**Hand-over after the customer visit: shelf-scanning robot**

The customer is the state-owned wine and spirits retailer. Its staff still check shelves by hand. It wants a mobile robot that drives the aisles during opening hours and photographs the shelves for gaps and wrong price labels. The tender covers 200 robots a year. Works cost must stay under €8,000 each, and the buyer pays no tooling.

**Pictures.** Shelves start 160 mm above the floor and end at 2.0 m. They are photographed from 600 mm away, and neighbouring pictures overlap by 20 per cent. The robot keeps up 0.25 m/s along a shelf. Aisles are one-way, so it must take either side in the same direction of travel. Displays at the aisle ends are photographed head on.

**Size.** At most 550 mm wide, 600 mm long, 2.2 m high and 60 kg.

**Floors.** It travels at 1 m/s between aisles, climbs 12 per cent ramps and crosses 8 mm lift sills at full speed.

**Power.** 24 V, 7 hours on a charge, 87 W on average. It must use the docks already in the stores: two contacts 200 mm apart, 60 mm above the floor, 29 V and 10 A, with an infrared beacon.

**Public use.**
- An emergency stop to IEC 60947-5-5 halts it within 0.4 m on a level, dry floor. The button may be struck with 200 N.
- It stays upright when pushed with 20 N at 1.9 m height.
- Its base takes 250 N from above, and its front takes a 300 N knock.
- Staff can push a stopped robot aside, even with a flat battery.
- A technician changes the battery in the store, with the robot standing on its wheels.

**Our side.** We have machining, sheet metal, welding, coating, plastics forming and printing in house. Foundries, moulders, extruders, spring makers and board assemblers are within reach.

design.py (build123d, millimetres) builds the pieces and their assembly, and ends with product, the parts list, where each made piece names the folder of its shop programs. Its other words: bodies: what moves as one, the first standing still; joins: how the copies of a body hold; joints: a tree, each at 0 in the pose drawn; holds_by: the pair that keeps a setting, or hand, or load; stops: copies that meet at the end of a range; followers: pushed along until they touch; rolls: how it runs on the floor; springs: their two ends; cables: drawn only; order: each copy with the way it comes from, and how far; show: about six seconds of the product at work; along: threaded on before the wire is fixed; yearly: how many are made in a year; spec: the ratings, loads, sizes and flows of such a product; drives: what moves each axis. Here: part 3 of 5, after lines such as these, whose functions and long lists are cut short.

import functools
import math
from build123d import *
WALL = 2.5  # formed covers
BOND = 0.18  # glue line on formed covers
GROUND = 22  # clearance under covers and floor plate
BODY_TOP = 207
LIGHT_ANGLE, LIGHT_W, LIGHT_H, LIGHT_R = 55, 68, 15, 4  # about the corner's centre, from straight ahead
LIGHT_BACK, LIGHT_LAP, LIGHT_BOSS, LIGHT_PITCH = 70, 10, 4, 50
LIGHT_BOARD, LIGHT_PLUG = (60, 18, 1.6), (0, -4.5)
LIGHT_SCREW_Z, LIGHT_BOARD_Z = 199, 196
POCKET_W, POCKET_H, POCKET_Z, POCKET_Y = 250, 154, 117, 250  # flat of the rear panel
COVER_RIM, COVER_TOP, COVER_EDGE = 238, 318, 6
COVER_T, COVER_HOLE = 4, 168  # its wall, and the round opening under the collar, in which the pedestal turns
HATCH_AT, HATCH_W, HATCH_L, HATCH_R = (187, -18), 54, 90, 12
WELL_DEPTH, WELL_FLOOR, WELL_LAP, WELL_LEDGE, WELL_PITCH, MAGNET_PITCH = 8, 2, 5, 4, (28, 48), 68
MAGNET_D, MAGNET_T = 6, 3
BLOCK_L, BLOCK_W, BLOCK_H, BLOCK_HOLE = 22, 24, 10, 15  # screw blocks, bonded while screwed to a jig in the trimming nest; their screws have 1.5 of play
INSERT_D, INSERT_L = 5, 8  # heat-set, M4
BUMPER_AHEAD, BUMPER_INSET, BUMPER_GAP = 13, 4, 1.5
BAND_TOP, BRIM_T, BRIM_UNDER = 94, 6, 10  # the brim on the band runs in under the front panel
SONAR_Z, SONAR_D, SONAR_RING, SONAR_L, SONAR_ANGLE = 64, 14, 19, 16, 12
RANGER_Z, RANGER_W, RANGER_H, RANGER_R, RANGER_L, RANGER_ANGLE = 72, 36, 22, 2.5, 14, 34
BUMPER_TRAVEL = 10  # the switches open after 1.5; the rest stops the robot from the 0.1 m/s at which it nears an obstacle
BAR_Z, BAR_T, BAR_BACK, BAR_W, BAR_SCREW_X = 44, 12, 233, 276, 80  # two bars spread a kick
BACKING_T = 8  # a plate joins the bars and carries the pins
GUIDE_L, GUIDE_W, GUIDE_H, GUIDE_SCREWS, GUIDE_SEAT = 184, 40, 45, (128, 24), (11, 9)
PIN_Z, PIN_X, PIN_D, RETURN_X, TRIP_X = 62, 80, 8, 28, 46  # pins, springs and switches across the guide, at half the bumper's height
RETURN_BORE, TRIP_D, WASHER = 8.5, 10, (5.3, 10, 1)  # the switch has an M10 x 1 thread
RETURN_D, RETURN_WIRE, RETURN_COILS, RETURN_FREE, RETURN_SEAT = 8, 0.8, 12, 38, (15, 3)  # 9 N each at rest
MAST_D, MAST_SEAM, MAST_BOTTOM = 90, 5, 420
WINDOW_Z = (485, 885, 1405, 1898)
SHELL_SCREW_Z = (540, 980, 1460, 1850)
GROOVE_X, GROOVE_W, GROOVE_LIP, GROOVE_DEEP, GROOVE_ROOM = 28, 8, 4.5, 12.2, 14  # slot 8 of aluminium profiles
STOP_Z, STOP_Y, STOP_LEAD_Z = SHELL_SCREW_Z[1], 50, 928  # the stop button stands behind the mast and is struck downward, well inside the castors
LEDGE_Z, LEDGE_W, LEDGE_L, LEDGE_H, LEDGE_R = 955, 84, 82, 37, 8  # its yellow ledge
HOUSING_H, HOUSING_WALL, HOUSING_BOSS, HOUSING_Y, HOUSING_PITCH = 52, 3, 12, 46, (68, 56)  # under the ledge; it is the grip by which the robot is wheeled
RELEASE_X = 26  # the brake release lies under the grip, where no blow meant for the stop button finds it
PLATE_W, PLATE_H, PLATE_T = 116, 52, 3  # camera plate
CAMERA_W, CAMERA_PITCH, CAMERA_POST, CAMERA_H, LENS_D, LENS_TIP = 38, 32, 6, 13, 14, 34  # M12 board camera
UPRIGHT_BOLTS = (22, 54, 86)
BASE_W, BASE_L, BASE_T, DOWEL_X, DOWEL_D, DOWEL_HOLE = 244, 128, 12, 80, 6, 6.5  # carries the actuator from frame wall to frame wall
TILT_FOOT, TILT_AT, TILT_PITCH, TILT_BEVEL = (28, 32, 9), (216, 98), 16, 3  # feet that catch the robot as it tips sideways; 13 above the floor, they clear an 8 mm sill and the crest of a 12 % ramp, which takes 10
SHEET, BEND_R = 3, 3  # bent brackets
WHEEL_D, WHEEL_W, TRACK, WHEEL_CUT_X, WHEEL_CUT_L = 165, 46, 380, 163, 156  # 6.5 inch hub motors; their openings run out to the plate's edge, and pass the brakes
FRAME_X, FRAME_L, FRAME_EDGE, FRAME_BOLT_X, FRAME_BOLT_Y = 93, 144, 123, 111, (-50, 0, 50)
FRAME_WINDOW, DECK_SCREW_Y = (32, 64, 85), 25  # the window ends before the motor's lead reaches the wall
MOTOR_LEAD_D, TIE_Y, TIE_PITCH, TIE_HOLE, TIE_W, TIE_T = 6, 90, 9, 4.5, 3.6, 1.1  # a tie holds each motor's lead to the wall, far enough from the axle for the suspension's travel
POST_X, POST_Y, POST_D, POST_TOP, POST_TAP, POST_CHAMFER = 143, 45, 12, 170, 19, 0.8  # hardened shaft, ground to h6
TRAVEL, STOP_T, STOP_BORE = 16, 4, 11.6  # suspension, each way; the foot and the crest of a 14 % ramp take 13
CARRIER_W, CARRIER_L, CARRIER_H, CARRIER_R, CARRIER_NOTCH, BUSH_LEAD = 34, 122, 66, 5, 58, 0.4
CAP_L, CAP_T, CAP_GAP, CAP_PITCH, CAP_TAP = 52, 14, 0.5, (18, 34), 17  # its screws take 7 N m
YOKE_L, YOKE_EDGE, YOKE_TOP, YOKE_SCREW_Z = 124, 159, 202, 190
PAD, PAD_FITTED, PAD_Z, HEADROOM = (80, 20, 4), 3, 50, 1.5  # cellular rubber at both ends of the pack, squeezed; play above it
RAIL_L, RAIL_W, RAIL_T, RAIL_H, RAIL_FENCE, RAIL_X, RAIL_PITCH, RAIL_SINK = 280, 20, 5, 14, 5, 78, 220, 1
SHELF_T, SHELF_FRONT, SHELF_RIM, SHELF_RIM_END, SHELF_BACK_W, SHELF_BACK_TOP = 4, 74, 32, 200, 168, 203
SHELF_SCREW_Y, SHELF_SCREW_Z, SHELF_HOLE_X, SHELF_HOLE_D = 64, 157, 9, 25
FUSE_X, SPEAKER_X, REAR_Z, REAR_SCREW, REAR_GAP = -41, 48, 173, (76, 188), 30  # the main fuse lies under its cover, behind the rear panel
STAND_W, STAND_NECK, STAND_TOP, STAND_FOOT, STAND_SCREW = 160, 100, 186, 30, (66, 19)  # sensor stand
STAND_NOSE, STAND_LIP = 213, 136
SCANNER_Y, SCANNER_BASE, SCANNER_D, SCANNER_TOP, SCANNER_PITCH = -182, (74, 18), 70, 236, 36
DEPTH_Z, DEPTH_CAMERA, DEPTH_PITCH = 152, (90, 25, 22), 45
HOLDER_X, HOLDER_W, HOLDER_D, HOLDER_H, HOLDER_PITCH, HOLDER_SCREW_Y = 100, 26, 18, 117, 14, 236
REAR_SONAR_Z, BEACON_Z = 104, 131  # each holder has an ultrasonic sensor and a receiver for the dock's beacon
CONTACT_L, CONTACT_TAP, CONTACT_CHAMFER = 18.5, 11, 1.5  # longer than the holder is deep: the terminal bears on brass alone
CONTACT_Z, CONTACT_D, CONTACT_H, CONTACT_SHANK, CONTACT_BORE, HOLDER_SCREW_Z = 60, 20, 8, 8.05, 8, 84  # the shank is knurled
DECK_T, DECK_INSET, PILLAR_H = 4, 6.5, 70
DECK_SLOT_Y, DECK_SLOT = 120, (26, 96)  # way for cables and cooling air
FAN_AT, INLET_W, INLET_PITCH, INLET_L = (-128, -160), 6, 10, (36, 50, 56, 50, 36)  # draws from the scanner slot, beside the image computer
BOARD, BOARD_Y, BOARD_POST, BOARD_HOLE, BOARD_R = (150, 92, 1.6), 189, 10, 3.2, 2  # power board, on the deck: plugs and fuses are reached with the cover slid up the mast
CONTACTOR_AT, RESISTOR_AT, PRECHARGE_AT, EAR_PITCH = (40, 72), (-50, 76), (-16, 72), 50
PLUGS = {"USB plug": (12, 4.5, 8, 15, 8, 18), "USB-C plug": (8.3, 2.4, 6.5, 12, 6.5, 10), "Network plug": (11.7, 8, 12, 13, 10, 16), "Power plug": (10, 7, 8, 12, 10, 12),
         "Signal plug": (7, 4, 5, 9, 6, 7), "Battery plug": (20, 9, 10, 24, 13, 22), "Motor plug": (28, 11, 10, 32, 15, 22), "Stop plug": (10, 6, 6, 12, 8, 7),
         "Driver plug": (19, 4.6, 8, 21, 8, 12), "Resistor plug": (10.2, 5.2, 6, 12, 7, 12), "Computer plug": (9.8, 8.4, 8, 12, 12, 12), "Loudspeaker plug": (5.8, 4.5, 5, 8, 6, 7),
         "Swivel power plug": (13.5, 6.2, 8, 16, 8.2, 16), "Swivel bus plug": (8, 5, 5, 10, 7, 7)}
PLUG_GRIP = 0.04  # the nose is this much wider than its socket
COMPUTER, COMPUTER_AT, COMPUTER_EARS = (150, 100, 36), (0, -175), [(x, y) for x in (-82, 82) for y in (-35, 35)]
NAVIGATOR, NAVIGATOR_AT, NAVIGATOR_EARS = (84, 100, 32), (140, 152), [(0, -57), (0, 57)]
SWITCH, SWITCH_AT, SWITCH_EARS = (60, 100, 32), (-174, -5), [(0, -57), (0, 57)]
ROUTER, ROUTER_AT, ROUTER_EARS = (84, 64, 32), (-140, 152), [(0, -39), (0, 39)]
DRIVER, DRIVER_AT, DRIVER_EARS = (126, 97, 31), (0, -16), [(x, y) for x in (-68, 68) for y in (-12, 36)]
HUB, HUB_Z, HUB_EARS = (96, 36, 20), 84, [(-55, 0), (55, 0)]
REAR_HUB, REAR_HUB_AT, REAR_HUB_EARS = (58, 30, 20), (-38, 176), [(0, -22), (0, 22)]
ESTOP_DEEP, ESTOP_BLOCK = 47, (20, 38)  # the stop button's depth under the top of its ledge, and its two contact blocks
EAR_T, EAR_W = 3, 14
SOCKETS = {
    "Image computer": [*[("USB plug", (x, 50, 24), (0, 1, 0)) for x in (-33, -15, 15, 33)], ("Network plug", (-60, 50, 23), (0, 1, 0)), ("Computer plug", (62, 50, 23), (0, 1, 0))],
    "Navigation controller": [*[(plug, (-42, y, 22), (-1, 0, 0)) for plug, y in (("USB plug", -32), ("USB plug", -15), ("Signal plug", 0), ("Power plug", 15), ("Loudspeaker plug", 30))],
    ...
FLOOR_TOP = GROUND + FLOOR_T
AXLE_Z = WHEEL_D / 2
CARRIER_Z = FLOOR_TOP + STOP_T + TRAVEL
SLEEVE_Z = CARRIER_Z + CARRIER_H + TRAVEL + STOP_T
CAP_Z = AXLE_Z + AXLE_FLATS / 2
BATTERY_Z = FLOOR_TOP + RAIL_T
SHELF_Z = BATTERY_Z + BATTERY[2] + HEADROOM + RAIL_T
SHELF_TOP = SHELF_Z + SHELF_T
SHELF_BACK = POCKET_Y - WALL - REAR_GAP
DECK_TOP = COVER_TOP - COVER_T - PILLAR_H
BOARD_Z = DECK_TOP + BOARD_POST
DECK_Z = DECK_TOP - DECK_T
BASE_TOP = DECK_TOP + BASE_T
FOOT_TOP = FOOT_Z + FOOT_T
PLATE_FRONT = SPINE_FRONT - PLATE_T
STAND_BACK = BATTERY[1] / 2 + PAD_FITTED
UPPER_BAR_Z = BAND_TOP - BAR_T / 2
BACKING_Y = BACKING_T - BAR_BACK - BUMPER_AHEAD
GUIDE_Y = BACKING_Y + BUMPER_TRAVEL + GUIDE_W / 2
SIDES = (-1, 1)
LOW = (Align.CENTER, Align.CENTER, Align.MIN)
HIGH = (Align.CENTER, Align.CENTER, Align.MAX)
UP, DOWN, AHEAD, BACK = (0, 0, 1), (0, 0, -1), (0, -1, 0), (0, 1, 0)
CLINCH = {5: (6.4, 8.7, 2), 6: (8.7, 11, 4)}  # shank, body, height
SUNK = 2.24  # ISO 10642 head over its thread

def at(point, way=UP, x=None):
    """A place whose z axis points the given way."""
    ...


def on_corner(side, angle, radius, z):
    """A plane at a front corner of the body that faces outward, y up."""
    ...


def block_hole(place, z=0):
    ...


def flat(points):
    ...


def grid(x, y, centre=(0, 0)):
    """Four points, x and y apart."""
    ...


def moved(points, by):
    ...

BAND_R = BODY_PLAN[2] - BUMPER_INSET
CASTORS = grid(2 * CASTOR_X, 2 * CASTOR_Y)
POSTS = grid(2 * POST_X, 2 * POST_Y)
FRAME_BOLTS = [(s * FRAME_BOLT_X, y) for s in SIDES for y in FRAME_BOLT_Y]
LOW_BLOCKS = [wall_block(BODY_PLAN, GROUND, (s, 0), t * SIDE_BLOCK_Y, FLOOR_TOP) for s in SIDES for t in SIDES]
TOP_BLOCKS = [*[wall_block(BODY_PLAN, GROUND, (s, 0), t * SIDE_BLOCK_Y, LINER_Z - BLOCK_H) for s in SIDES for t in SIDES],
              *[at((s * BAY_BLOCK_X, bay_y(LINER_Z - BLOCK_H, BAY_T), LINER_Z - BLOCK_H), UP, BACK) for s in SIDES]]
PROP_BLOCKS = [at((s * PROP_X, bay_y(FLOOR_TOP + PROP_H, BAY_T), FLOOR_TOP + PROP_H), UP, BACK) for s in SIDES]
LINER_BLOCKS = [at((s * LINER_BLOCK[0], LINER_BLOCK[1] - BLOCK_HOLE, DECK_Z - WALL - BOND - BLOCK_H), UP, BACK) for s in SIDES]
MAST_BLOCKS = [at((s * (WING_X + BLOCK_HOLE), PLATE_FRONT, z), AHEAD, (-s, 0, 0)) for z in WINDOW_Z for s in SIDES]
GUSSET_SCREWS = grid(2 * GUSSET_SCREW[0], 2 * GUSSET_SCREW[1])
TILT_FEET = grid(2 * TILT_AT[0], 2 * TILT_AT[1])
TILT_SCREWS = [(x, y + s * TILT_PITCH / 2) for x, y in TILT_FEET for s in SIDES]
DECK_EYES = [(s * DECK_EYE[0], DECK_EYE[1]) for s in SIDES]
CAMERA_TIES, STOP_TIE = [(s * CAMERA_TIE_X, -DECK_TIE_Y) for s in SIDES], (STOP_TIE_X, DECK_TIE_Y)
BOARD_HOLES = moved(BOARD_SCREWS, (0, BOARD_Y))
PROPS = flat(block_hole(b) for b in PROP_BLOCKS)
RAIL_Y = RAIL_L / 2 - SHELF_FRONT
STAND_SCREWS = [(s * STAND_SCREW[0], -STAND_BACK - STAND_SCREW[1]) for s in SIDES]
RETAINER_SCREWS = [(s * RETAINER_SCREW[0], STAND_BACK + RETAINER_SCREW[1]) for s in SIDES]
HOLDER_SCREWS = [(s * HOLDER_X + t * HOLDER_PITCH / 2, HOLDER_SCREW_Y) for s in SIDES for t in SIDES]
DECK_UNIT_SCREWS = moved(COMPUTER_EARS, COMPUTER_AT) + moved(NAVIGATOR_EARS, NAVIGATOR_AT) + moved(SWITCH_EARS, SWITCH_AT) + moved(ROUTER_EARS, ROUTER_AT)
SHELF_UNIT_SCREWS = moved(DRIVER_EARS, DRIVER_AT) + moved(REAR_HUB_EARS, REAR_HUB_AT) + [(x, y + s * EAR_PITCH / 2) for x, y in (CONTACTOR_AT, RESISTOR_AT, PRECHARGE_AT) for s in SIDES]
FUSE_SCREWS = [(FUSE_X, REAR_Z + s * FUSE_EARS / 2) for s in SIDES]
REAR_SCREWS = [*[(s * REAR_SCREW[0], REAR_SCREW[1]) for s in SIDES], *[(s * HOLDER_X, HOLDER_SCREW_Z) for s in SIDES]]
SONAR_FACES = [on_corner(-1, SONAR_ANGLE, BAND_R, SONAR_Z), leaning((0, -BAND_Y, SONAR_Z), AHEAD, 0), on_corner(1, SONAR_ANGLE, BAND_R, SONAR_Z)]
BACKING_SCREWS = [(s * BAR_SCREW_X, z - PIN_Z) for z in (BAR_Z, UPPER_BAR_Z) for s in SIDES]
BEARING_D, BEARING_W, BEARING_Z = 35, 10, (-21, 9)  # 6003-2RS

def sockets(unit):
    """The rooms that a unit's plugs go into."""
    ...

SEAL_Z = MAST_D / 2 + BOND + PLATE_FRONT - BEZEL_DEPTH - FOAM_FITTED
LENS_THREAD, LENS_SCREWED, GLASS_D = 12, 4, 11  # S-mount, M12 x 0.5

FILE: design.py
def make_lens_barrel():
    with BuildPart() as lens:
        with Locations((0, 0, SEAL_Z)):
            Cylinder(LENS_THREAD / 2, LENS_SCREWED, align=HIGH)
            Cylinder(LENS_D / 2, LENS_TIP - SEAL_Z, align=LOW)
        chamfer(lens.edges().group_by(Axis.Z)[-1], 0.8)
        Cylinder(GLASS_D / 2 - 1, LENS_TIP, align=LOW, mode=Mode.SUBTRACT)
        add(make_lens_glass(), mode=Mode.SUBTRACT)
    return lens.part


def make_lens_glass():
    with BuildPart() as glass:
        with Locations((0, 0, LENS_TIP - 1)):
            Cylinder(GLASS_D / 2, LENS_TIP - SEAL_Z - 2, align=HIGH)
    return glass.part


def make_ultrasonic_sensor():
    with BuildPart() as sensor:
        Cylinder(SONAR_RING / 2, 1.2, align=LOW)
        chamfer(sensor.edges().group_by(Axis.Z)[-1], 0.6)
        with BuildSketch(Plane.XY.offset(1.2)):
            Circle(SONAR_D / 2)
            Circle(SONAR_D / 2 - 0.8, mode=Mode.SUBTRACT)
        extrude(amount=-0.6, mode=Mode.SUBTRACT)
        Cylinder(SONAR_D / 2 - 0.05, SONAR_L, align=HIGH)
    return sensor.part


def make_beacon_receiver():
    with BuildPart() as receiver:
        Cylinder(SONAR_RING / 2, 2, align=LOW)  # its infrared window
        fillet(receiver.edges().group_by(Axis.Z)[-1], 1.5)
        Cylinder(SONAR_D / 2 - 0.05, SONAR_L, align=HIGH)
    return receiver.part


def make_range_sensor():
    with BuildPart() as sensor:
        with BuildSketch(Plane.XY.offset(-1.8)):
            RectangleRounded(RANGER_W - 0.1, RANGER_H - 0.1, RANGER_R)
        extrude(amount=1.8 - RANGER_L)
    return sensor.part


TRIP_L, TRIP_PLUNGER, TRIP_TRAVEL = 46, 5, 12

def make_bumper_switch_body():
    """Its nose, at z = 0, lies flush with the guide."""
    with BuildPart() as body:
        Cylinder(TRIP_D / 2, GUIDE_W, align=HIGH)
        with BuildSketch(Plane.XY.offset(-GUIDE_W)):
            RegularPolygon(6.5, 6, major_radius=False)
        extrude(amount=GUIDE_W - TRIP_L)
        Hole(TRIP_PLUNGER / 2 + 0.05, 2 * TRIP_TRAVEL + 2)
    return body.part


def make_bumper_switch_plunger():
    with BuildPart() as plunger:
        with Locations((0, 0, BUMPER_TRAVEL)):
            Cylinder(TRIP_PLUNGER / 2, BUMPER_TRAVEL + TRIP_TRAVEL, align=HIGH)
        chamfer(plunger.edges().sort_by(Axis.Z)[-1], 0.8)
    return plunger.part


def make_plug(kind):
    width, height, depth = PLUGS[kind][:3]
    with BuildPart() as plug:
        Box(width + PLUG_GRIP, height, depth, align=HIGH)
        Box(*PLUGS[kind][3:], align=LOW)
        chamfer(plug.edges().group_by(Axis.Z)[-1], 1)
    return plug.part


def make_ring_terminal():
    with BuildPart() as terminal:
        with BuildSketch():
            Circle(6)
            Rectangle(5, 16, align=(Align.CENTER, Align.MIN))
            Circle(4.3 / 2, mode=Mode.SUBTRACT)
        extrude(amount=1)
        with Locations(at((0, 9, 2.5), BACK)):
            Cylinder(2.4, 7, align=LOW)
    return terminal.part


def make_grommet(hole, panel, bore, length=0):
    """Round, or oblong where it has a length."""
    with BuildPart() as grommet:
        for z, tall, wide in ((-2, 2, hole + 6), (0, panel, hole), (panel, 2, hole + 6)):
            with BuildSketch(Plane.XY.offset(z)):
                for d, mode in ((wide, Mode.ADD), (bore, Mode.SUBTRACT)):
                    SlotOverall(length + d - hole, d, rotation=90, mode=mode) if length else Circle(d / 2, mode=mode)
            extrude(amount=tall)
    return grommet.part


def make_cable_tie(reach, pitch, beside_lead=False):
    """Through a wall, whose far face is at x = 0, and round the leads that lie on it; it is drawn tight on the side that a hand reaches."""
    across = pitch - TIE_T
    with BuildPart() as tie:
        with BuildSketch(Plane.XZ):
            for grow, mode in ((TIE_T, Mode.ADD), (0, Mode.SUBTRACT)):
                with Locations((reach / 2, 0)):
                    RectangleRounded(reach + 2 * grow, across + 2 * grow, 0.5 + grow, mode=mode)
        extrude(amount=TIE_W / 2, both=True)
        with Locations(Pos(reach - 2, 0, across / 2) if beside_lead else at((0, 0, 0), (-1, 0, 0))):
            Box(5, 6.5, 4.5, align=LOW)  # its ratchet
    return tie.part


# Fasteners, bought

def screw(d, length, half_head, key):
    with BuildPart() as part:
        with BuildSketch(Plane.XZ):
            Polygon((0, -length), (d * 0.4, -length), (d / 2, d * 0.1 - length), *half_head, (0, half_head[-1][1]), align=None)
        revolve(axis=Axis.Z)
        with BuildSketch(Plane.XY.offset(half_head[-1][1])):
            RegularPolygon(key / 2, 6, major_radius=False)
        extrude(amount=-0.4 * d, mode=Mode.SUBTRACT)
    return part.part


@functools.cache
def make_cap_screw(d, length):
    r = {3: 2.75, 4: 3.5, 5: 4.25, 6: 5}[d]
    return screw(d, length, [(d / 2, 0), (r, 0), (r, 0.9 * d), (0.9 * r, d)], {3: 2.5, 4: 3, 5: 4, 6: 5}[d])


@functools.cache
def make_button_screw(d, length):
    r = {3: 2.85, 4: 3.8, 5: 4.75, 6: 5.25, 8: 7}[d]
    return screw(d, length, [(d / 2, 0), (r, 0), (r, 0.08 * d), (0.9 * r, 0.22 * d), (0.48 * r, 0.55 * d)], {3: 2, 4: 2.5, 5: 3, 6: 4, 8: 5}[d])


@functools.cache
def make_sunk_screw(d, length):
    return screw(d, length, [(d / 2, (1 - SUNK) * d / 2), (SUNK * d / 2, 0)], {3: 2, 4: 2.5, 5: 3, 8: 5}[d])


def make_tapping_screw():
    with BuildPart() as part:
        with BuildSketch(Plane.XZ):
            Polygon((0, -9.5), (0.3, -9.5), (1.45, -7.2), (1.45, 0), (2.75, 0), (2.75, 1.4), (1.8, 2.4), (0, 2.4), align=None)
        revolve(axis=Axis.Z)
    return part.part


def make_shoulder_screw():
    long = GUIDE_W + BUMPER_TRAVEL
    return screw(6, 11, [(3, 0), (PIN_D / 2, 0), (PIN_D / 2, long), (6.5, long), (6.5, long + 5), (6, long + 5.5)], 4)


@functools.cache
def make_clinch_nut(d):
    shank, body, tall = CLINCH[d]
    with BuildPart() as nut:
        Cylinder(body / 2, tall, align=LOW)
        Cylinder(shank / 2, 0.9, align=HIGH)
        Hole(d / 2)
    return nut.part


def make_insert():
    with BuildPart() as insert:
        Cylinder(INSERT_D / 2, INSERT_L, align=HIGH)
        Hole(4 / 2)
    return insert.part


def make_standoff(d, length, stud):
    with BuildPart() as standoff:
        with BuildSketch():
            RegularPolygon({3: 2.75, 4: 3.5}[d], 6, major_radius=False)
        extrude(amount=length)
        Cylinder(d / 2, stud, align=HIGH)
        with Locations((0, 0, length)):
            Hole(d / 2, min(length - 2, 12))
    return standoff.part


def make_slot_nut(d):
    with BuildPart() as nut:
        with BuildSketch(Plane.YZ.offset(-8)):
            Polygon(*[(s * y, z) for s in SIDES for y, z in ((4.35, -6.4), (6.75, -4), (6.75, 0), (3.9, 0), (3.9, 1.2))[::s]], align=None)
        extrude(amount=22, dir=(1, 0, 0))
        with Locations((11.65, 0, -5.95)):
            Sphere(1.75)  # sprung ball
        Hole(d / 2)
    return nut.part


def make_magnet():
    with BuildPart() as magnet:
        Cylinder(MAGNET_D / 2, MAGNET_T, align=LOW)
        chamfer(magnet.edges().filter_by(GeomType.CIRCLE), 0.2)
    return magnet.part


# Catalogue units
CASTOR_D = 65  # wheel diameter
CASTOR_W = 22  # tread width
CASTOR_H = 86  # total height, floor to plate top
CASTOR_PL = 60  # plate length
CASTOR_PW = 60  # plate width
CASTOR_PT = 2.5  # plate thickness
CASTOR_HX = 48  # bolt holes apart, along the plate's length
CASTOR_HY = 48  # bolt holes apart, along its width
CASTOR_HOLE = 6.2  # bolt hole
CASTOR_OFF = 18  # axle behind the swivel axis
CASTOR_HUB = 24  # hub length, between the fork's legs
CASTOR_AXLE = 6  # axle bolt
CASTOR_T = 2.5  # fork sheet thickness
CASTOR_RACE = 40  # diameter of the swivel bearing
CASTOR_RH = 8  # height of the swivel bearing


def make_castor_plate():
    with BuildPart() as plate:
        with Locations((0, 0, -CASTOR_PT / 2)):
            Box(CASTOR_PL, CASTOR_PW, CASTOR_PT)
        fillet(plate.edges().filter_by(Axis.Z), 2.5 * CASTOR_PT)
        with GridLocations(CASTOR_HX, CASTOR_HY, 2, 2):
            Hole(CASTOR_HOLE / 2)
        with Locations((0, 0, -CASTOR_PT)):  # upper ball race
            Cone(0.36 * CASTOR_RACE, 0.46 * CASTOR_RACE, 0.45 * CASTOR_RH, rotation=(180, 0, 0), align=(Align.CENTER, Align.CENTER, Align.MIN))
        floor = CASTOR_PT + CASTOR_RH + CASTOR_T
        with Locations((0, 0, -CASTOR_PT)):  # king pin, riveted under the fork
            Cylinder(CASTOR_AXLE / 2 + 1, floor + 0.2 - CASTOR_PT, align=HIGH)
        with Locations((0, 0, -floor - 0.2)):
            Cone(0.8 * CASTOR_AXLE + 1, 0.6 * CASTOR_AXLE, 0.3 * CASTOR_AXLE, rotation=(180, 0, 0), align=(Align.CENTER, Align.CENTER, Align.MIN))
        Cylinder(0.8 * CASTOR_AXLE, CASTOR_PT, mode=Mode.SUBTRACT)  # the pin's head lies sunk in the plate
    return plate.part


def make_castor_fork():
    top, axle = -CASTOR_PT - CASTOR_RH, CASTOR_D / 2 - CASTOR_H
    with BuildPart() as fork:
        with BuildSketch(Plane.YZ):  # bent sheet: a crown and two legs
            with Locations((0, top - CASTOR_H)):
                RectangleRounded(CASTOR_HUB + 2 * CASTOR_T, 2 * CASTOR_H, 2.5 * CASTOR_T)
                RectangleRounded(CASTOR_HUB, 2 * CASTOR_H - 2 * CASTOR_T, 1.5 * CASTOR_T, mode=Mode.SUBTRACT)
        extrude(amount=2 * CASTOR_D, both=True)
        with BuildSketch(Plane.XZ):  # outline from the side
            with Locations((-CASTOR_OFF, axle)):
                Circle(1.3 * CASTOR_AXLE)
            with Locations((0, top - CASTOR_RH / 2)):
                Rectangle(CASTOR_RACE, CASTOR_RH)
            make_hull()
        extrude(amount=CASTOR_D, both=True, mode=Mode.INTERSECT)
        with Locations((0, 0, top)):  # lower ball race
            Cone(CASTOR_RACE / 2, 0.46 * CASTOR_RACE, 0.5 * CASTOR_RH, align=(Align.CENTER, Align.CENTER, Align.MIN))
        with Locations((0, 0, top)):
            Cylinder(CASTOR_AXLE / 2 + 1.1, 3 * CASTOR_RH, mode=Mode.SUBTRACT)
        with Locations(Location((-CASTOR_OFF, 0, axle), (90, 0, 0))):
            Cylinder(CASTOR_AXLE / 2, CASTOR_HUB + 2 * CASTOR_T + 1.6 * CASTOR_AXLE)
        for side in (-1, 1):  # bolt head and nut
            with BuildSketch(Plane((-CASTOR_OFF, side * (CASTOR_HUB / 2 + CASTOR_T), axle), (1, 0, 0), (0, side, 0))):
                RegularPolygon(0.8 * CASTOR_AXLE, 6, major_radius=False)
            extrude(amount=0.65 * CASTOR_AXLE)
    return fork.part


def make_castor_wheel():
    with BuildPart() as wheel:
        with Locations(Location((-CASTOR_OFF, 0, CASTOR_D / 2 - CASTOR_H), (90, 0, 0))):
            Cylinder(CASTOR_D / 2, CASTOR_W)
        fillet(wheel.edges().filter_by(GeomType.CIRCLE), 0.16 * CASTOR_W)
        for side in (-1, 1):
            with Locations(Location((-CASTOR_OFF, side * CASTOR_W / 2, CASTOR_D / 2 - CASTOR_H), (90, 0, 0))):
                Cylinder(0.38 * CASTOR_D, 0.06 * CASTOR_W, mode=Mode.SUBTRACT)  # the rim lies in from the tread
                Cylinder(0.33 * CASTOR_D, 0.6 * CASTOR_W, mode=Mode.SUBTRACT)
        with Locations(Location((-CASTOR_OFF, 0, CASTOR_D / 2 - CASTOR_H), (90, 0, 0))):
            Cylinder(0.9 * CASTOR_AXLE + 2, CASTOR_HUB - 0.4)
            Cylinder(CASTOR_AXLE / 2 + 0.1, 2 * CASTOR_HUB, mode=Mode.SUBTRACT)
    return wheel.part


BUSH_OD = 21  # housing bore, H7
BUSH_PLAY = 0.03  # room for the retaining compound
BUSH_L = 30  # length
BUSH_SPAN = 23  # over the retaining ring grooves
BUSH_RING = 1.3  # groove width
BUSH_ROOT = 20  # groove diameter


def make_guide_bush():
    """Linear ball bush LM12UU; its outer end lies at z = 0."""
    with BuildPart() as bush:
        Cylinder((BUSH_OD - BUSH_PLAY) / 2, BUSH_L, align=HIGH)
        chamfer(bush.edges().filter_by(GeomType.CIRCLE), 0.4)
        with Locations(*[(0, 0, (s * (BUSH_SPAN - BUSH_RING) - BUSH_L) / 2) for s in SIDES]):
            Cylinder(BUSH_OD, BUSH_RING, mode=Mode.SUBTRACT)
            Cylinder(BUSH_ROOT / 2, BUSH_RING)
        with Locations((0, 0, 0), (0, 0, -BUSH_L)):  # the end seals lie a little inside the sleeve
            Cylinder(8.7, 1.2, mode=Mode.SUBTRACT)
        Hole(POST_D / 2 + 0.02)
    return bush.part


BUFFER_D = 15  # diameter at its plate
BUFFER_D2 = 12.6  # diameter at its tip
BUFFER_H = 10  # height of the foot, without the stud
BUFFER_STUD = 4  # stud thread: M
BUFFER_L = 10  # stud length
BUFFER_PLATE = 1.5  # plate thickness


def make_buffer_stud():
    with BuildPart() as stud:
        with Locations((0, 0, BUFFER_L / 2)):
            Cylinder(BUFFER_STUD / 2, BUFFER_L)
        chamfer(stud.edges().group_by(Axis.Z)[-1], BUFFER_STUD * 0.1)
        with Locations((0, 0, -BUFFER_PLATE / 2)):
            Cylinder(BUFFER_D / 2 - 1, BUFFER_PLATE)
    return stud.part


def make_buffer_foot():
    with BuildPart() as foot:
        with Locations((0, 0, -BUFFER_H / 2)):
            Cone(BUFFER_D2 / 2, BUFFER_D / 2, BUFFER_H)
        fillet(foot.edges().group_by(Axis.Z)[0], 0.06 * BUFFER_D)
        with Locations((0, 0, -BUFFER_PLATE / 2)):
            Cylinder(BUFFER_D / 2 - 1, BUFFER_PLATE, mode=Mode.SUBTRACT)  # rubber reaches round the plate's edge
    return foot.part


ESTOP_D = 22  # threaded body in the hole
ESTOP_COLLAR = 29.5  # collar diameter
ESTOP_COLLAR_H = 11  # collar height
ESTOP_HEAD = 40  # mushroom head diameter
ESTOP_HEAD_H = 19  # head height
ESTOP_RISE = 39  # head's top above the panel
ESTOP_TRAVEL = 5  # travel to the latch
ESTOP_PANEL = PLATE_T  # panel thickness that it is drawn for
ESTOP_MAX_PANEL = 5  # thickest panel
ESTOP_NUT = 29  # fixing ring diameter
ESTOP_NUT_H = 6  # fixing ring height
ESTOP_SHANK = ESTOP_MAX_PANEL + ESTOP_NUT_H + 2  # threaded length


def make_emergency_stop_body():
    with BuildPart() as body:
        Cylinder(ESTOP_COLLAR / 2, ESTOP_COLLAR_H, align=(Align.CENTER, Align.CENTER, Align.MIN))
        fillet(body.edges().group_by(Axis.Z)[-1], 1.2)
        Cylinder(ESTOP_D / 2, ESTOP_SHANK, rotation=(180, 0, 0), align=(Align.CENTER, Align.CENTER, Align.MIN))
        with Locations((0, 0, ESTOP_COLLAR_H)):
            Cylinder(0.41 * ESTOP_D + 0.15, 2 * ESTOP_TRAVEL + 2, mode=Mode.SUBTRACT)  # the head's stem slides here
    return body.part


def make_emergency_stop_head():
    with BuildPart() as head:
        with Locations((0, 0, ESTOP_RISE - ESTOP_HEAD_H / 2)):
            Cylinder(ESTOP_HEAD / 2, ESTOP_HEAD_H)
        fillet(head.edges().group_by(Axis.Z)[-1], 0.5 * ESTOP_HEAD_H)
        fillet(head.edges().group_by(Axis.Z)[0], 1.5)
        with Locations((0, 0, ESTOP_COLLAR_H - 0.8)):
            Cylinder(0.41 * ESTOP_D, ESTOP_RISE - ESTOP_COLLAR_H - 2, align=(Align.CENTER, Align.CENTER, Align.MIN))
        with BuildSketch(Plane.XY.offset(ESTOP_RISE)):  # arrows that show the way to turn
            for a in (0, 120, 240):
                SlotArc(CenterArc((0, 0), 0.19 * ESTOP_HEAD, a, 60), 0.035 * ESTOP_HEAD)
                with Locations(Location((0.19 * ESTOP_HEAD * math.cos(math.radians(a)), 0.19 * ESTOP_HEAD * math.sin(math.radians(a)), 0), (0, 0, a + 30))):
                    RegularPolygon(0.07 * ESTOP_HEAD, 3)
        extrude(amount=-0.7, mode=Mode.SUBTRACT)
    return head.part


def make_emergency_stop_nut():
    with BuildPart() as nut:
        with Locations((0, 0, -ESTOP_PANEL - ESTOP_NUT_H / 2)):
            Cylinder(ESTOP_NUT / 2, ESTOP_NUT_H)
            with PolarLocations(ESTOP_NUT / 2, 12):
                Cylinder(0.05 * ESTOP_NUT, ESTOP_NUT_H, mode=Mode.SUBTRACT)
            Cylinder(ESTOP_D / 2, ESTOP_NUT_H, mode=Mode.SUBTRACT)
    return nut.part


def make_emergency_stop_contacts():
    with BuildPart() as contacts:
        with BuildSketch(Plane.XY.offset(-ESTOP_SHANK)):  # coupling on the body's end
            RectangleRounded(ESTOP_COLLAR, ESTOP_COLLAR, 2)
        extrude(amount=-6)
        with Locations((0, 0, -ESTOP_DEEP)):
            Box(*ESTOP_BLOCK, ESTOP_DEEP - ESTOP_SHANK - 6, align=LOW)
        add(sockets("Stop button contacts"), mode=Mode.SUBTRACT)
    return contacts.part


RELEASE_D = 16  # barrel thread
RELEASE_HEAD = 18  # head diameter
RELEASE_HEAD_H = 2  # head height
RELEASE_CAP = 12  # button diameter
RELEASE_RAISE = 3  # how far the button stands above the head
RELEASE_TRAVEL = 2.5  # button travel
RELEASE_THREAD = 15  # threaded length behind the panel's front
RELEASE_DEPTH = 26  # depth behind the panel's front, without the tabs
RELEASE_TAB_X = 4  # tabs, from the axis
RELEASE_TAB_L = 7  # tab length
RELEASE_NUT = 18  # nut across flats
RELEASE_NUT_H = 3  # nut height


def make_release_button_body():
    with BuildPart() as body:
        Cylinder(RELEASE_HEAD / 2, RELEASE_HEAD_H, align=LOW)
        chamfer(body.edges().sort_by(Axis.Z)[-1], 0.8)
        Cylinder(RELEASE_D / 2, RELEASE_THREAD, align=HIGH)
        Cylinder(RELEASE_D / 2 - 1, RELEASE_DEPTH, align=HIGH)  # switch block
        with Locations(*[(s * RELEASE_TAB_X, 0, -RELEASE_DEPTH) for s in SIDES]):
            Box(0.5, 2.8, RELEASE_TAB_L, align=HIGH)
        with Locations((0, 0, RELEASE_HEAD_H)):
            Hole(RELEASE_CAP / 2 + 0.1, 2 * RELEASE_TRAVEL + 0.1)
    return body.part


def make_release_button_cap():
    with BuildPart() as cap:
        with Locations((0, 0, RELEASE_HEAD_H - RELEASE_TRAVEL)):
            Cylinder(RELEASE_CAP / 2, RELEASE_TRAVEL + RELEASE_RAISE, align=LOW)
        fillet(cap.edges().sort_by(Axis.Z)[-1], 0.5)
    return cap.part


def make_release_button_nut():
    with BuildPart() as nut:
        with BuildSketch(Plane.XY.offset(-HOUSING_WALL)):
            RegularPolygon(RELEASE_NUT / 2, 6, major_radius=False)
            Circle(RELEASE_D / 2, mode=Mode.SUBTRACT)
        extrude(amount=-RELEASE_NUT_H)
    return nut.part


ROCKER_HOLE = 23  # hole in the panel
ROCKER_BEZEL = 26  # bezel's diameter
ROCKER_LIP = 2.2  # bezel's height above the panel
ROCKER_PANEL_MIN = 0.8  # thinnest panel
ROCKER_PANEL_MAX = 2.5  # thickest panel
ROCKER_DEPTH = 17  # body behind the panel's front, without terminals
ROCKER_BALL = 19.2  # rocker's diameter
ROCKER_TIP = 10  # rocker's tilt to either side
ROCKER_TABS = [(0, -3.5), (0, 3.5)]  # terminals' places
ROCKER_TAB = 6.3  # terminals' width
ROCKER_TAB_T = 0.8  # terminals' thickness
ROCKER_TAB_L = 8  # terminals' length


def make_main_switch_body():
    r, down = ROCKER_HOLE / 2 - 0.15, (Align.CENTER, Align.CENTER, Align.MAX)
    with BuildPart() as body:
        Cylinder(ROCKER_BEZEL / 2, ROCKER_LIP, align=(Align.CENTER, Align.CENTER, Align.MIN))
        fillet(body.edges().group_by(Axis.Z)[-1], ROCKER_LIP / 2)
        Cylinder(r, ROCKER_DEPTH, align=down)
        with BuildSketch(Plane.XZ):
            for s in (-1, 1):
                with BuildLine():
                    Polyline((s * (r - 1), -ROCKER_PANEL_MIN), (s * (r + 0.15), -ROCKER_PANEL_MIN), (s * (r + 0.9), -ROCKER_PANEL_MAX - 0.4), (s * (r - 0.2), -ROCKER_DEPTH + 1), (s * (r - 1), -ROCKER_DEPTH + 1), close=True)
                make_face()
        extrude(amount=2.5, both=True)  # sprung wings: their slope grips the hole's back edge at any panel thickness
        Sphere(ROCKER_BALL / 2 + 0.2, mode=Mode.SUBTRACT)  # the seat that the rocker tips in
        with Locations(*[(x, y, 0.5 - ROCKER_DEPTH) for x, y in ROCKER_TABS]):
            Box(ROCKER_TAB, ROCKER_TAB_T, ROCKER_TAB_L + 0.5, align=down)
        with Locations(*[Location((x, y, 3 - ROCKER_DEPTH - ROCKER_TAB_L), (90, 0, 0)) for x, y in ROCKER_TABS]):
            Cylinder(ROCKER_TAB / 6, 2, mode=Mode.SUBTRACT)
    return body.part


def make_main_switch_rocker():
    r, up = ROCKER_BALL / 2, ROCKER_LIP - 0.2
    with BuildPart() as rocker:
        with Locations(Location((0, 0, 0), (ROCKER_TIP, 0, 0))):
            Sphere(r)  # a ball cut to a rocker, so that it tips in its seat without a gap
            with Locations((0, 0, -r / 2)):
                Box(2 * r, 2 * r, r, align=(Align.CENTER, Align.CENTER, Align.MAX), mode=Mode.SUBTRACT)
            for side, align in ((1, Align.MIN), (-1, Align.MAX)):
                with Locations(Location((0, 0, up), (side * ROCKER_TIP, 0, 0))):
                    Box(3 * r, 3 * r, 2 * r, align=(Align.CENTER, align, Align.MIN), mode=Mode.SUBTRACT)
            with Locations(Location((0, 0, up), (ROCKER_TIP, 0, 0))):
                with Locations((0, r / 2, 0)):
                    Box(r / 12, r / 3, 0.4, mode=Mode.SUBTRACT)  # I
            with Locations(Location((0, 0, up), (-ROCKER_TIP, 0, 0))):
                with Locations((0, -r / 2, 0)):
                    Torus(r / 6, r / 24, mode=Mode.SUBTRACT)  # O
    return rocker.part


FAN_S = 60  # side of the square frame
FAN_T = 15  # depth of the frame
FAN_P = 50  # pitch of the four screw holes
FAN_HOLE = 4.3  # screw hole
FAN_FL = 7.5  # thickness of each of the two flanges
FAN_BORE = 57  # air duct's inner diameter
FAN_HUB = 29  # rotor hub's diameter
FAN_BLADES = 7  # blades
FAN_ARMS = 3  # struts that hold the motor
FAN_ARM = 2.4  # depth of the struts
FAN_WIRE = 1.2  # lead's outer diameter


def make_fan_frame():
    with BuildPart() as frame:
        with BuildSketch(Plane.XY, Plane.XY.offset(FAN_T - FAN_FL)):
            RectangleRounded(FAN_S, FAN_S, (FAN_S - FAN_P) * 0.42)
        extrude(amount=FAN_FL)
        with Locations((0, 0, FAN_T / 2)):
            Cylinder(FAN_S / 2 - 0.2, FAN_T)
            Cylinder(FAN_BORE / 2, FAN_T, mode=Mode.SUBTRACT)
        with Locations((0, 0, FAN_ARM / 2)):
            Cylinder(FAN_HUB / 2, FAN_ARM)  # motor's base, with the circuit board inside
        reach = (FAN_BORE + 1 - FAN_HUB) / 2 + 1
        for k in range(FAN_ARMS):
            with Locations(Location((0, 0, 0), (0, 0, 360 / FAN_ARMS * k - 90)) * Location((FAN_HUB / 2 - 1 + reach / 2, 0, FAN_ARM / 2))):
                Box(reach, 2 * FAN_WIRE + 1.4, FAN_ARM)
        with Locations(*[(x, y, FAN_T / 2) for x in (-FAN_P / 2, FAN_P / 2) for y in (-FAN_P / 2, FAN_P / 2)]):
            Cylinder(FAN_HOLE / 2, FAN_T, mode=Mode.SUBTRACT)
        with Locations((0, -FAN_HUB / 2 + 1 - FAN_S / 2, FAN_WIRE / 2)):
            Box(2 * FAN_WIRE + 0.1, FAN_S, FAN_WIRE + 0.1, mode=Mode.SUBTRACT)  # the leads' channel, out through the flange
    return frame.part


def make_fan_rotor():
    low, high = FAN_ARM + 0.4, FAN_T - 0.5
    tall, tip = high - low - 0.8, FAN_BORE / 2 - 0.012 * FAN_S - 0.1
    with BuildPart() as blade:
        for r, lean in ((FAN_HUB / 2 - 0.6, 48), (tip + 2, 28)):
            c, s = math.cos(math.radians(lean)), math.sin(math.radians(lean))
            half = tall / s / 2 * 0.94
            with BuildSketch(Plane((r, 0, (low + high) / 2), (0, c, s), (1, 0, 0))):
                with BuildLine():
                    ThreePointArc((-half, 0), (0, half * 0.14 + 0.5 + FAN_S / 150), (half, 0))
                    ThreePointArc((half, 0), (0, half * 0.14), (-half, 0))
                make_face()
        loft()
        with Locations((0, 0, (low + high) / 2)):
            Cylinder(tip, high - low, mode=Mode.INTERSECT)
    with BuildPart() as rotor:
        with Locations((0, 0, (low + high) / 2)):
            Cylinder(FAN_HUB / 2, high - low)
        fillet(rotor.edges().group_by(Axis.Z)[-1], FAN_HUB * 0.04)
        for k in range(FAN_BLADES):
            add(blade.part.rotate(Axis.Z, 360 / FAN_BLADES * k))
    return rotor.part


SPEAKER_W = 40  # frame's width, both ways
SPEAKER_DEEP = 18  # depth behind the flange
SPEAKER_CUT = 37  # cut-out
SPEAKER_PITCH = 33  # between the screw holes, both ways
SPEAKER_HOLE = 3.2  # screw hole
SPEAKER_TRAY = 8  # basket depth
SPEAKER_MAG = 30  # magnet diameter
SPEAKER_MAG_T = 6  # magnet thickness
SPEAKER_MAG_ID = 14  # magnet's hole
SPEAKER_PLATE = 2  # thickness of each steel plate at the magnet


def make_speaker_frame():
    a, b = SPEAKER_CUT / 2 - 1.5, min(SPEAKER_MAG / 2 + 3, SPEAKER_CUT / 2 - 2)
    with BuildPart() as frame:
        with BuildSketch(Plane.XZ):  # 0.8 mm sheet, pressed to a bowl
            with BuildLine():
                Polyline((0, -SPEAKER_TRAY), (b, -SPEAKER_TRAY), (a + 0.9, 0), (a + 0.9, 0.8), (a, 0.8), (b - 0.9, -SPEAKER_TRAY + 0.8), (0, -SPEAKER_TRAY + 0.8), close=True)
            make_face()
        revolve(axis=Axis.Z)
        with PolarLocations((a + b) / 2, 4):
            with Locations((0, 0, -SPEAKER_TRAY * 0.48)):
                Box(12, SPEAKER_CUT * 0.42, SPEAKER_TRAY * 0.5, mode=Mode.SUBTRACT)  # windows behind the cone
        with BuildSketch():
            with BuildSketch(mode=Mode.PRIVATE) as rounds:
                Circle(SPEAKER_W / 2)
                with GridLocations(SPEAKER_PITCH, SPEAKER_PITCH, 2, 2):
                    Circle(SPEAKER_HOLE)
            make_hull(rounds.sketch.edges())
            Circle(a, mode=Mode.SUBTRACT)
            with GridLocations(SPEAKER_PITCH, SPEAKER_PITCH, 2, 2):
                Circle(SPEAKER_HOLE / 2, mode=Mode.SUBTRACT)
        extrude(amount=0.8)
        with Locations((0, 0, -SPEAKER_TRAY), (0, 0, -SPEAKER_TRAY - SPEAKER_PLATE - SPEAKER_MAG_T)):
            Cylinder(SPEAKER_MAG / 2 - 1, SPEAKER_PLATE, align=(Align.CENTER, Align.CENTER, Align.MAX))
        with Locations((0, 0, -SPEAKER_TRAY)):
            Cylinder(SPEAKER_MAG_ID / 2 - 2, SPEAKER_DEEP - SPEAKER_TRAY, align=(Align.CENTER, Align.CENTER, Align.MAX))  # the pole
    return frame.part


def make_speaker_magnet():
    with BuildPart() as magnet:
        with Locations((0, 0, -SPEAKER_TRAY - SPEAKER_PLATE)):
            Cylinder(SPEAKER_MAG / 2, SPEAKER_MAG_T, align=(Align.CENTER, Align.CENTER, Align.MAX))
            Cylinder(SPEAKER_MAG_ID / 2, SPEAKER_MAG_T, align=(Align.CENTER, Align.CENTER, Align.MAX), mode=Mode.SUBTRACT)
        chamfer(magnet.edges().filter_by(GeomType.CIRCLE), 0.5)
    return magnet.part


def make_speaker_cone():
    a, c, low, roll = SPEAKER_CUT / 2 - 1.5, SPEAKER_MAG_ID / 2 - 1.4, -SPEAKER_TRAY + 2.5, 0.08 * SPEAKER_W
    with BuildPart() as cone:
        with BuildSketch(Plane.XZ):  # edge, half-round roll, cone and dust cap: one curve drawn twice, 0.4 mm apart
            with BuildLine():
                for z in (0.8, 1.2):
                    Line((a + 1.5, z), (a - 0.5, z))
                    ThreePointArc((a - 0.5, z), (a - 0.5 - roll / 2, z + 0.35 * roll), (a - 0.5 - roll, z))
                    Line((a - 0.5 - roll, z), (c, low + z))
                    ThreePointArc((c, low + z), (c / 2, low + z + 0.26 * c), (0, low + z + 0.35 * c))
                Line((a + 1.5, 0.8), (a + 1.5, 1.2))
                Line((0, low + 0.35 * c + 0.8), (0, low + 0.35 * c + 1.2))
            make_face()
        revolve(axis=Axis.Z)
        with BuildSketch(Plane.XY.offset(0.8)):  # the card ring that holds the edge down
            Circle(SPEAKER_W / 2 - 0.5)
            Circle(a + 0.5, mode=Mode.SUBTRACT)
            with GridLocations(SPEAKER_PITCH, SPEAKER_PITCH, 2, 2):
                Circle(SPEAKER_HOLE, mode=Mode.SUBTRACT)
        extrude(amount=1.2)
    return cone.part


def make_speaker_terminals():
    inner = SPEAKER_MAG / 2 - 0.9
    long = min(SPEAKER_CUT / 2 - 0.8, SPEAKER_MAG / 2 + 8) - inner  # so that the tags pass the cut-out
    with BuildPart() as terminals:
        with Locations((0, -inner, -SPEAKER_TRAY)):
            Box(10, 2.8, 1, align=(Align.CENTER, Align.MAX, Align.MAX))  # fibre board under the bowl's floor
        with Locations((-3, -inner, -SPEAKER_TRAY - 1), (3, -inner, -SPEAKER_TRAY - 1)):
            Box(2.4, long, 0.5, align=(Align.CENTER, Align.MAX, Align.MAX))
    return terminals.part


PEG_D = 6  # shank and drilled hole
PEG_L = 12  # length under the head
PEG_OVER = 6.3  # diameter over the ridges beside the grooves, before it is driven
PEG_DK = 10.5  # head diameter
PEG_K = 3.6  # head height
PEG_C = 1.8  # length of the tapered tip


def make_peg_pin():
    with BuildPart() as pin:
        with BuildSketch():
            Circle(PEG_D / 2)
            for side in (-17, 17):  # a ridge stands up on both sides of each groove
                with PolarLocations(PEG_OVER / 2 - 0.07 * PEG_D, 3, start_angle=side - 90):
                    Circle(0.07 * PEG_D)
            with PolarLocations(PEG_D / 2, 3, start_angle=-90):
                Rectangle(0.2 * PEG_D, 0.2 * PEG_D, rotation=45, mode=Mode.SUBTRACT)
        extrude(amount=-(PEG_L - PEG_C))
        with Locations((0, 0, -PEG_L + PEG_C / 2)):
            Cone(0.38 * PEG_D, 0.49 * PEG_D, PEG_C)
        with BuildSketch(Plane.XZ):
            with BuildLine():
                TangentArc((0, PEG_K), (PEG_DK / 2, 0), tangent=(1, 0))
                Polyline((PEG_DK / 2, 0), (0, 0), (0, PEG_K))
            make_face()
        revolve(axis=Axis.Z)
    return pin.part


RUBBER_GROMMET_HOLE = 25  # hole in the panel
RUBBER_GROMMET_T = 2  # panel thickness
RUBBER_GROMMET_BORE = 19  # bore, for the cable
RUBBER_GROMMET_OD = 31  # flange diameter
RUBBER_GROMMET_F = 2  # flange thickness, each side
RUBBER_GROMMET_H = 6  # height over all
RUBBER_GROMMET_SKIN = 0  # skin that closes the bore at the outer face, 0 if open


def make_rubber_grommet_grommet():
    with BuildPart() as grommet:
        with Locations((0, 0, RUBBER_GROMMET_F / 2), (0, 0, -RUBBER_GROMMET_T - RUBBER_GROMMET_F / 2)):
            Cylinder(RUBBER_GROMMET_OD / 2, RUBBER_GROMMET_F)
        fillet(grommet.edges(), 0.4 * RUBBER_GROMMET_F)
        with Locations((0, 0, -RUBBER_GROMMET_T / 2)):
            Cylinder(RUBBER_GROMMET_HOLE / 2, RUBBER_GROMMET_T)  # the groove that the panel sits in
        with Locations((0, 0, RUBBER_GROMMET_F - RUBBER_GROMMET_SKIN)):
            Cylinder(RUBBER_GROMMET_BORE / 2, RUBBER_GROMMET_H - RUBBER_GROMMET_SKIN, align=(Align.CENTER, Align.CENTER, Align.MAX), mode=Mode.SUBTRACT)
        rims = grommet.edges().filter_by(GeomType.CIRCLE).filter_by(lambda e: abs(e.radius - RUBBER_GROMMET_BORE / 2) < 0.01).sort_by(Axis.Z)
        fillet(rims[:1] if RUBBER_GROMMET_SKIN else rims, 0.2 * RUBBER_GROMMET_F)
    return grommet.part


# Places of all copies

def on_plane(points, z, way=UP):
    return [at((x, y, z), way) for x, y in points]


def sided(place):
    """The left copy, then the right one."""
    return [place(s) for s in SIDES]


def on_each(places, inner):
    return [p * q for p in places for q in inner]


def turned(s, point):
    """The right-hand piece as drawn, the left-hand one turned round."""
    return Location(point, (0, 0, 90 - 90 * s))


HERE = [Location()]
MOTORS = sided(lambda s: at((s * TRACK / 2, 0, AXLE_Z), (s, 0, 0), (0, s, 0)))
CASTOR_PLACES = [Location((x, y, CASTOR_H), (0, 0, -90)) for x, y in CASTORS]
CAMERAS = [at((0, PLATE_FRONT, z), AHEAD) for z in WINDOW_Z]
LENSES = sided(lambda s: Location(on_corner(s, LIGHT_ANGLE, 0, BODY_TOP).origin, (0, 0, s * LIGHT_ANGLE)))
LIGHT_BOARD_Y = LIGHT_BOSS + LIGHT_BOARD[2] - LIGHT_BACK
BUMPER = Pos(0, -BUMPER_AHEAD, 0)
TRIPS = sided(lambda s: at((s * TRIP_X, GUIDE_Y - GUIDE_W / 2, PIN_Z), AHEAD))
RANGERS = sided(lambda s: on_corner(s, RANGER_ANGLE, BAND_R, RANGER_Z).location)
TERMINALS = sided(lambda s: at((s * HOLDER_X, POCKET_Y - WALL - CONTACT_L, CONTACT_Z), AHEAD))
FAN = at((*FAN_AT, DECK_TOP + FAN_T), DOWN)
SPEAKER = at((SPEAKER_X, SHELF_BACK, REAR_Z), BACK)
LEDGE = Location((0, MAST_D / 2, LEDGE_Z))
ESTOP = LEDGE * Pos(0, STOP_Y, PLATE_T)
RELEASE = LEDGE * at((RELEASE_X, HOUSING_Y, -HOUSING_H), DOWN)
FUSE = at((FUSE_X, SHELF_BACK, REAR_Z), BACK)
WELL = Location((*HATCH_AT, COVER_TOP - COVER_T), (0, 0, 180))
ROCKER = Location(WELL.position - (0, 0, WELL_DEPTH))
SWIVEL = Location((0, 0, BASE_TOP))
RAILS = [*sided(lambda s: turned(s, (s * RAIL_X, RAIL_Y, FLOOR_TOP))), *sided(lambda s: at((s * RAIL_X, RAIL_Y, SHELF_Z), DOWN, (s, 0, 0)))]
UNITS = {"Image computer": Location((*COMPUTER_AT, DECK_TOP)), "Navigation controller": Location((*NAVIGATOR_AT, DECK_TOP)), "Network switch": Location((*SWITCH_AT, DECK_TOP)),
         "Wireless router": Location((*ROUTER_AT, DECK_TOP)), "Servo driver": Location((*DRIVER_AT, SHELF_TOP)), "Sensor hub": at((0, -STAND_BACK - SHEET, HUB_Z), AHEAD),
         "Battery": Location((0, 0, BATTERY_Z)), "Laser scanner": Location((0, SCANNER_Y, STAND_TOP)), "Depth camera": at((0, -STAND_NOSE, DEPTH_Z), AHEAD),
         "Rear hub": Location((*REAR_HUB_AT, SHELF_TOP)), "Stop button contacts": ESTOP, "Swivel actuator case": SWIVEL}
PLUGGED = [(unit, plug, place * at(point, way)) for unit in SOCKETS for place in ([UNITS[unit]] if unit in UNITS else CAMERAS) for plug, point, way in SOCKETS[unit]]
GROOVES = {"camera": [(s * GROOVE_X, z) for z in WINDOW_Z for s in SIDES], "shell": [(s * GROOVE_X, z) for z in SHELL_SCREW_Z for s in SIDES],
           "foot": [(s * GROOVE_X, FOOT_TOP + z) for z in UPRIGHT_BOLTS for s in SIDES]}

INSERT_TOP = at((BLOCK_HOLE, 0, BLOCK_H))
INSERT_LOW = at((BLOCK_HOLE, 0, 0), DOWN)


def on_wall(points, y, way, x=None):
    return [at((u, y, z), way, x) for u, z in points]


PLACES = {
    "Floor plate": [Location((0, 0, GROUND))],
    "Castor bracket": [turned(math.copysign(1, y), (x, y, FLOOR_TOP)) for x, y in CASTORS],
    "Castor plate": CASTOR_PLACES, "Castor fork": CASTOR_PLACES, "Castor wheel": CASTOR_PLACES,
    "Castor screw, thread lock": on_plane([p for c in CASTORS for p in grid(CASTOR_HX, CASTOR_HY, c)], CASTOR_H - CASTOR_PT, DOWN),
    "Frame wall": sided(lambda s: turned(s, (s * FRAME_X, 0, FLOOR_TOP))),
    "Frame nut": on_plane(FRAME_BOLTS, FLOOR_TOP + SHEET) + on_plane(FRAME_BOLTS, DECK_Z - SHEET, DOWN),
    "Sheet nut": [at((s * x, t * y, z), (-s, 0, 0)) for x, y, z in ((FRAME_X, POST_Y, YOKE_SCREW_Z), (FRAME_X - SHELF_T, SHELF_SCREW_Y, SHELF_SCREW_Z)) for s in SIDES for t in SIDES],
    "Floor screw, thread lock": on_plane(FRAME_BOLTS, GROUND, DOWN),
    "Gusset screw, thread lock": on_plane(GUSSET_SCREWS, GROUND, DOWN),
    "Tilt foot": on_plane(TILT_FEET, GROUND),
    "Tilt foot screw, thread lock": on_plane(TILT_SCREWS, GROUND - TILT_FOOT[2], DOWN),
    "Post foot screw, thread lock": on_plane(POSTS, GROUND, DOWN),
    "Motor lead tie": sided(lambda s: turned(s, (s * FRAME_X, -TIE_Y, AXLE_Z))),
    "Hub motor axle": MOTORS, "Hub motor stator": MOTORS, "Hub motor winding": MOTORS, "Hub motor encoder": MOTORS,
    "Hub motor rotor": MOTORS, "Hub motor shell": MOTORS, "Hub motor cover": MOTORS, "Drive tyre": MOTORS,
    "Hub brake": MOTORS, "Hub brake disc": MOTORS, "Hub brake cap": MOTORS, "Hub brake screw": MOTORS,
    "Hub bearing inner ring": on_each(MOTORS, [Pos(0, 0, z) for z in BEARING_Z]),
    "Hub bearing outer ring": on_each(MOTORS, [Pos(0, 0, z) for z in BEARING_Z]),
    "Wheel carrier": sided(lambda s: Location((s * POST_X, 0, AXLE_Z))),
    "Axle cap": sided(lambda s: Location((s * POST_X, 0, CAP_Z))),
    "Axle cap screw, thread lock": on_plane([p for s in SIDES for p in grid(*CAP_PITCH, (s * POST_X, 0))], CAP_Z + CAP_T),
    "Guide bush": on_plane(POSTS, CARRIER_Z + CARRIER_H) + on_plane(POSTS, CARRIER_Z, DOWN),
    "Guide post": on_plane(POSTS, FLOOR_TOP),
    "Stop sleeve": on_plane(POSTS, SLEEVE_Z),
    "Stop ring": on_plane(POSTS, SLEEVE_Z - STOP_T) + on_plane(POSTS, FLOOR_TOP),
    "Suspension spring": on_plane(POSTS, CARRIER_Z + CARRIER_H),
    "Spring yoke": sided(lambda s: turned(s, (s * (FRAME_X + SHEET), 0, POST_TOP))),
    "Post screw, thread lock": on_plane(POSTS, POST_TOP + SHEET),
    "Yoke screw, thread lock": [at((s * (FRAME_X + 2 * SHEET), t * POST_Y, YOKE_SCREW_Z), (s, 0, 0)) for s in SIDES for t in SIDES],
    "Battery rail": RAILS,
    "Rail screw": on_each(RAILS, [Pos(0, t * RAIL_PITCH / 2, RAIL_T - RAIL_SINK) for t in SIDES]),
    "Battery pad": sided(lambda s: at((0, s * STAND_BACK, PAD_Z), (0, -s, 0))),
    "Battery retainer": [Location((0, STAND_BACK, FLOOR_TOP))],
    "Sensor stand": [Location((0, -STAND_BACK, FLOOR_TOP))],
    "Foot screw, thread lock": on_plane(STAND_SCREWS + RETAINER_SCREWS, FLOOR_TOP + SHEET),
    "Sensor screw": on_plane(grid(SCANNER_PITCH, SCANNER_PITCH, (0, SCANNER_Y)), STAND_TOP - SHEET, DOWN) + on_wall([(s * DEPTH_PITCH / 2, DEPTH_Z) for s in SIDES], SHEET - STAND_NOSE, BACK),
    **{unit: [place] for unit, place in UNITS.items()},
    **{kind: [place for _, plug, place in PLUGGED if plug == kind] for kind in PLUGS},
    "Case screw, nylon lock patch": on_plane(DECK_UNIT_SCREWS, DECK_TOP + EAR_T),
    "Unit screw, nylon lock patch": on_plane(SHELF_UNIT_SCREWS, SHELF_TOP + EAR_T) + on_wall(FUSE_SCREWS, SHELF_BACK + EAR_T, BACK),
    "Hub screw, nylon lock patch": on_wall([(x, HUB_Z) for x, _ in HUB_EARS], -STAND_BACK - SHEET - EAR_T, AHEAD),
    "Electronics shelf": [Location((0, 0, SHELF_Z))],
    "Shelf screw, thread lock": [at((s * (FRAME_X + SHEET), t * SHELF_SCREW_Y, SHELF_SCREW_Z), (s, 0, 0)) for s in SIDES for t in SIDES],
    "Shelf grommet": on_wall([(SHELF_HOLE_X, REAR_Z)], SHELF_BACK, AHEAD),
    "Drive contactor": on_plane([CONTACTOR_AT], SHELF_TOP), "Brake resistor": on_plane([RESISTOR_AT], SHELF_TOP), "Precharge fuse": on_plane([PRECHARGE_AT], SHELF_TOP),
    "Main fuse": [FUSE], "Main fuse cover": [FUSE],
    "Board standoff": on_plane(BOARD_HOLES, DECK_TOP),
    "Power board": [Location((0, BOARD_Y, BOARD_Z))],
    "Board screw": on_plane(BOARD_HOLES, BOARD_Z + BOARD[2]),
    "Fan frame": [FAN], "Fan rotor": [FAN],
    "Fan screw": on_plane(grid(FAN_P, FAN_P, FAN_AT), DECK_TOP + FAN_T),
    "Loudspeaker frame": [SPEAKER], "Loudspeaker magnet": [SPEAKER], "Loudspeaker cone": [SPEAKER], "Loudspeaker terminals": [SPEAKER],
    "Loudspeaker screw": on_each([SPEAKER], on_plane(grid(SPEAKER_PITCH, SPEAKER_PITCH), 0.8)),
    "Rear standoff": on_wall(REAR_SCREWS[:2], SHELF_BACK, BACK),
    "Contact holder": sided(lambda s: Location((s * HOLDER_X, POCKET_Y - WALL, FLOOR_TOP))),
    "Charging contact": sided(lambda s: at((s * HOLDER_X, POCKET_Y - WALL, CONTACT_Z), BACK)),
    "Ring terminal": TERMINALS,
    "Contact screw": on_each(TERMINALS, [Pos(0, 0, 1)]),
    "Holder insert": on_plane(HOLDER_SCREWS, FLOOR_TOP, DOWN) + on_wall(REAR_SCREWS[2:], POCKET_Y - WALL, BACK),
    "Underside screw": on_plane(HOLDER_SCREWS + flat(block_hole(b) for b in LOW_BLOCKS), GROUND, DOWN),
    "Beacon receiver": on_wall([(s * HOLDER_X, BEACON_Z) for s in SIDES], POCKET_Y - WALL, BACK),
    "Bumper": [BUMPER], "Bumper bar": [BUMPER * Pos(0, 0, z) for z in (BAR_Z, UPPER_BAR_Z)], "Bumper brim": [BUMPER * Pos(0, 0, BAND_TOP + BOND)],
    "Ultrasonic sensor": [BUMPER * face.offset(BOND).location for face in SONAR_FACES] + on_wall([(s * HOLDER_X, REAR_SONAR_Z) for s in SIDES], POCKET_Y - WALL, BACK),
    "Range sensor": on_each([BUMPER], RANGERS),
    "Bumper guide": [Location((0, GUIDE_Y, FLOOR_TOP))],
    "Bumper backing": on_wall([(0, PIN_Z)], BACKING_Y, AHEAD),
    "Bar insert": on_wall(moved(BACKING_SCREWS, (0, PIN_Z)), BACKING_Y - BACKING_T, BACK),
    "Backing screw": on_wall(moved(BACKING_SCREWS, (0, PIN_Z)), BACKING_Y, BACK),
    "Bumper pin, nylon lock patch": on_wall([(s * PIN_X, PIN_Z) for s in SIDES], BACKING_Y, BACK),
    "Bumper spring": on_wall([(s * RETURN_X, PIN_Z) for s in SIDES], BACKING_Y - RETURN_SEAT[1], BACK),
    "Bumper switch body": TRIPS, "Bumper switch plunger": TRIPS,
    "Guide washer": on_plane(grid(*GUIDE_SCREWS, (0, GUIDE_Y)), FLOOR_TOP + GUIDE_SEAT[1]),
    "Guide screw, thread lock": on_plane(grid(*GUIDE_SCREWS, (0, GUIDE_Y)), FLOOR_TOP + GUIDE_SEAT[1] + WASHER[2]),
    "Front standoff": on_plane(PROPS, FLOOR_TOP),
    "Front panel": HERE, "Bay window": HERE, "Rear panel": HERE, "Slot liner": HERE, "Top cover": HERE, "Collar": HERE, "Mast front shell": HERE, "Mast rear shell": HERE,
    "Side panel": sided(lambda s: turned(s, (0, 0, 0))),
    "Light lens": LENSES,
    "Light board": on_each(LENSES, [at((0, LIGHT_BOARD_Y, LIGHT_BOARD_Z - BODY_TOP), AHEAD)]),
    "Light screw": on_each(LENSES, on_wall([(s * LIGHT_PITCH / 2, LIGHT_SCREW_Z - BODY_TOP) for s in SIDES], LIGHT_BOARD_Y, BACK)),
    "Panel block": LOW_BLOCKS + TOP_BLOCKS + LINER_BLOCKS + MAST_BLOCKS + PROP_BLOCKS,
    "Block insert": on_each(LOW_BLOCKS, [INSERT_LOW]) + on_each(TOP_BLOCKS + LINER_BLOCKS, [INSERT_TOP]) + on_each(MAST_BLOCKS, [INSERT_LOW]),
    "Front screw": [Location(block_hole(b, BLOCK_H)) for b in PROP_BLOCKS],
    "Liner screw": [Location(block_hole(b, BLOCK_H + WALL)) for b in TOP_BLOCKS],
    "Island screw": [Location(block_hole(b, BLOCK_H + BOND + WALL + DECK_T)) for b in LINER_BLOCKS],
    "Rear panel screw": on_wall(REAR_SCREWS, POCKET_Y, BACK),
    "Main deck": [Location((0, 0, DECK_Z))],
    "Deck screw": on_plane(grid(2 * FRAME_BOLT_X, 2 * DECK_SCREW_Y), DECK_TOP),
    "Deck grommet": [Location((0, DECK_SLOT_Y, DECK_Z), (0, 0, 90))],
    "Camera lead grommet": on_plane(DECK_EYES, DECK_Z),
    "Camera lead tie": [at((*p, DECK_TOP), (1, 0, 0), DOWN) for p in CAMERA_TIES], "Stop lead tie": [at((*STOP_TIE, DECK_TOP), (1, 0, 0), DOWN)],
    "Dowel": on_plane([(s * DOWEL_X, 0) for s in SIDES], DECK_Z, DOWN),
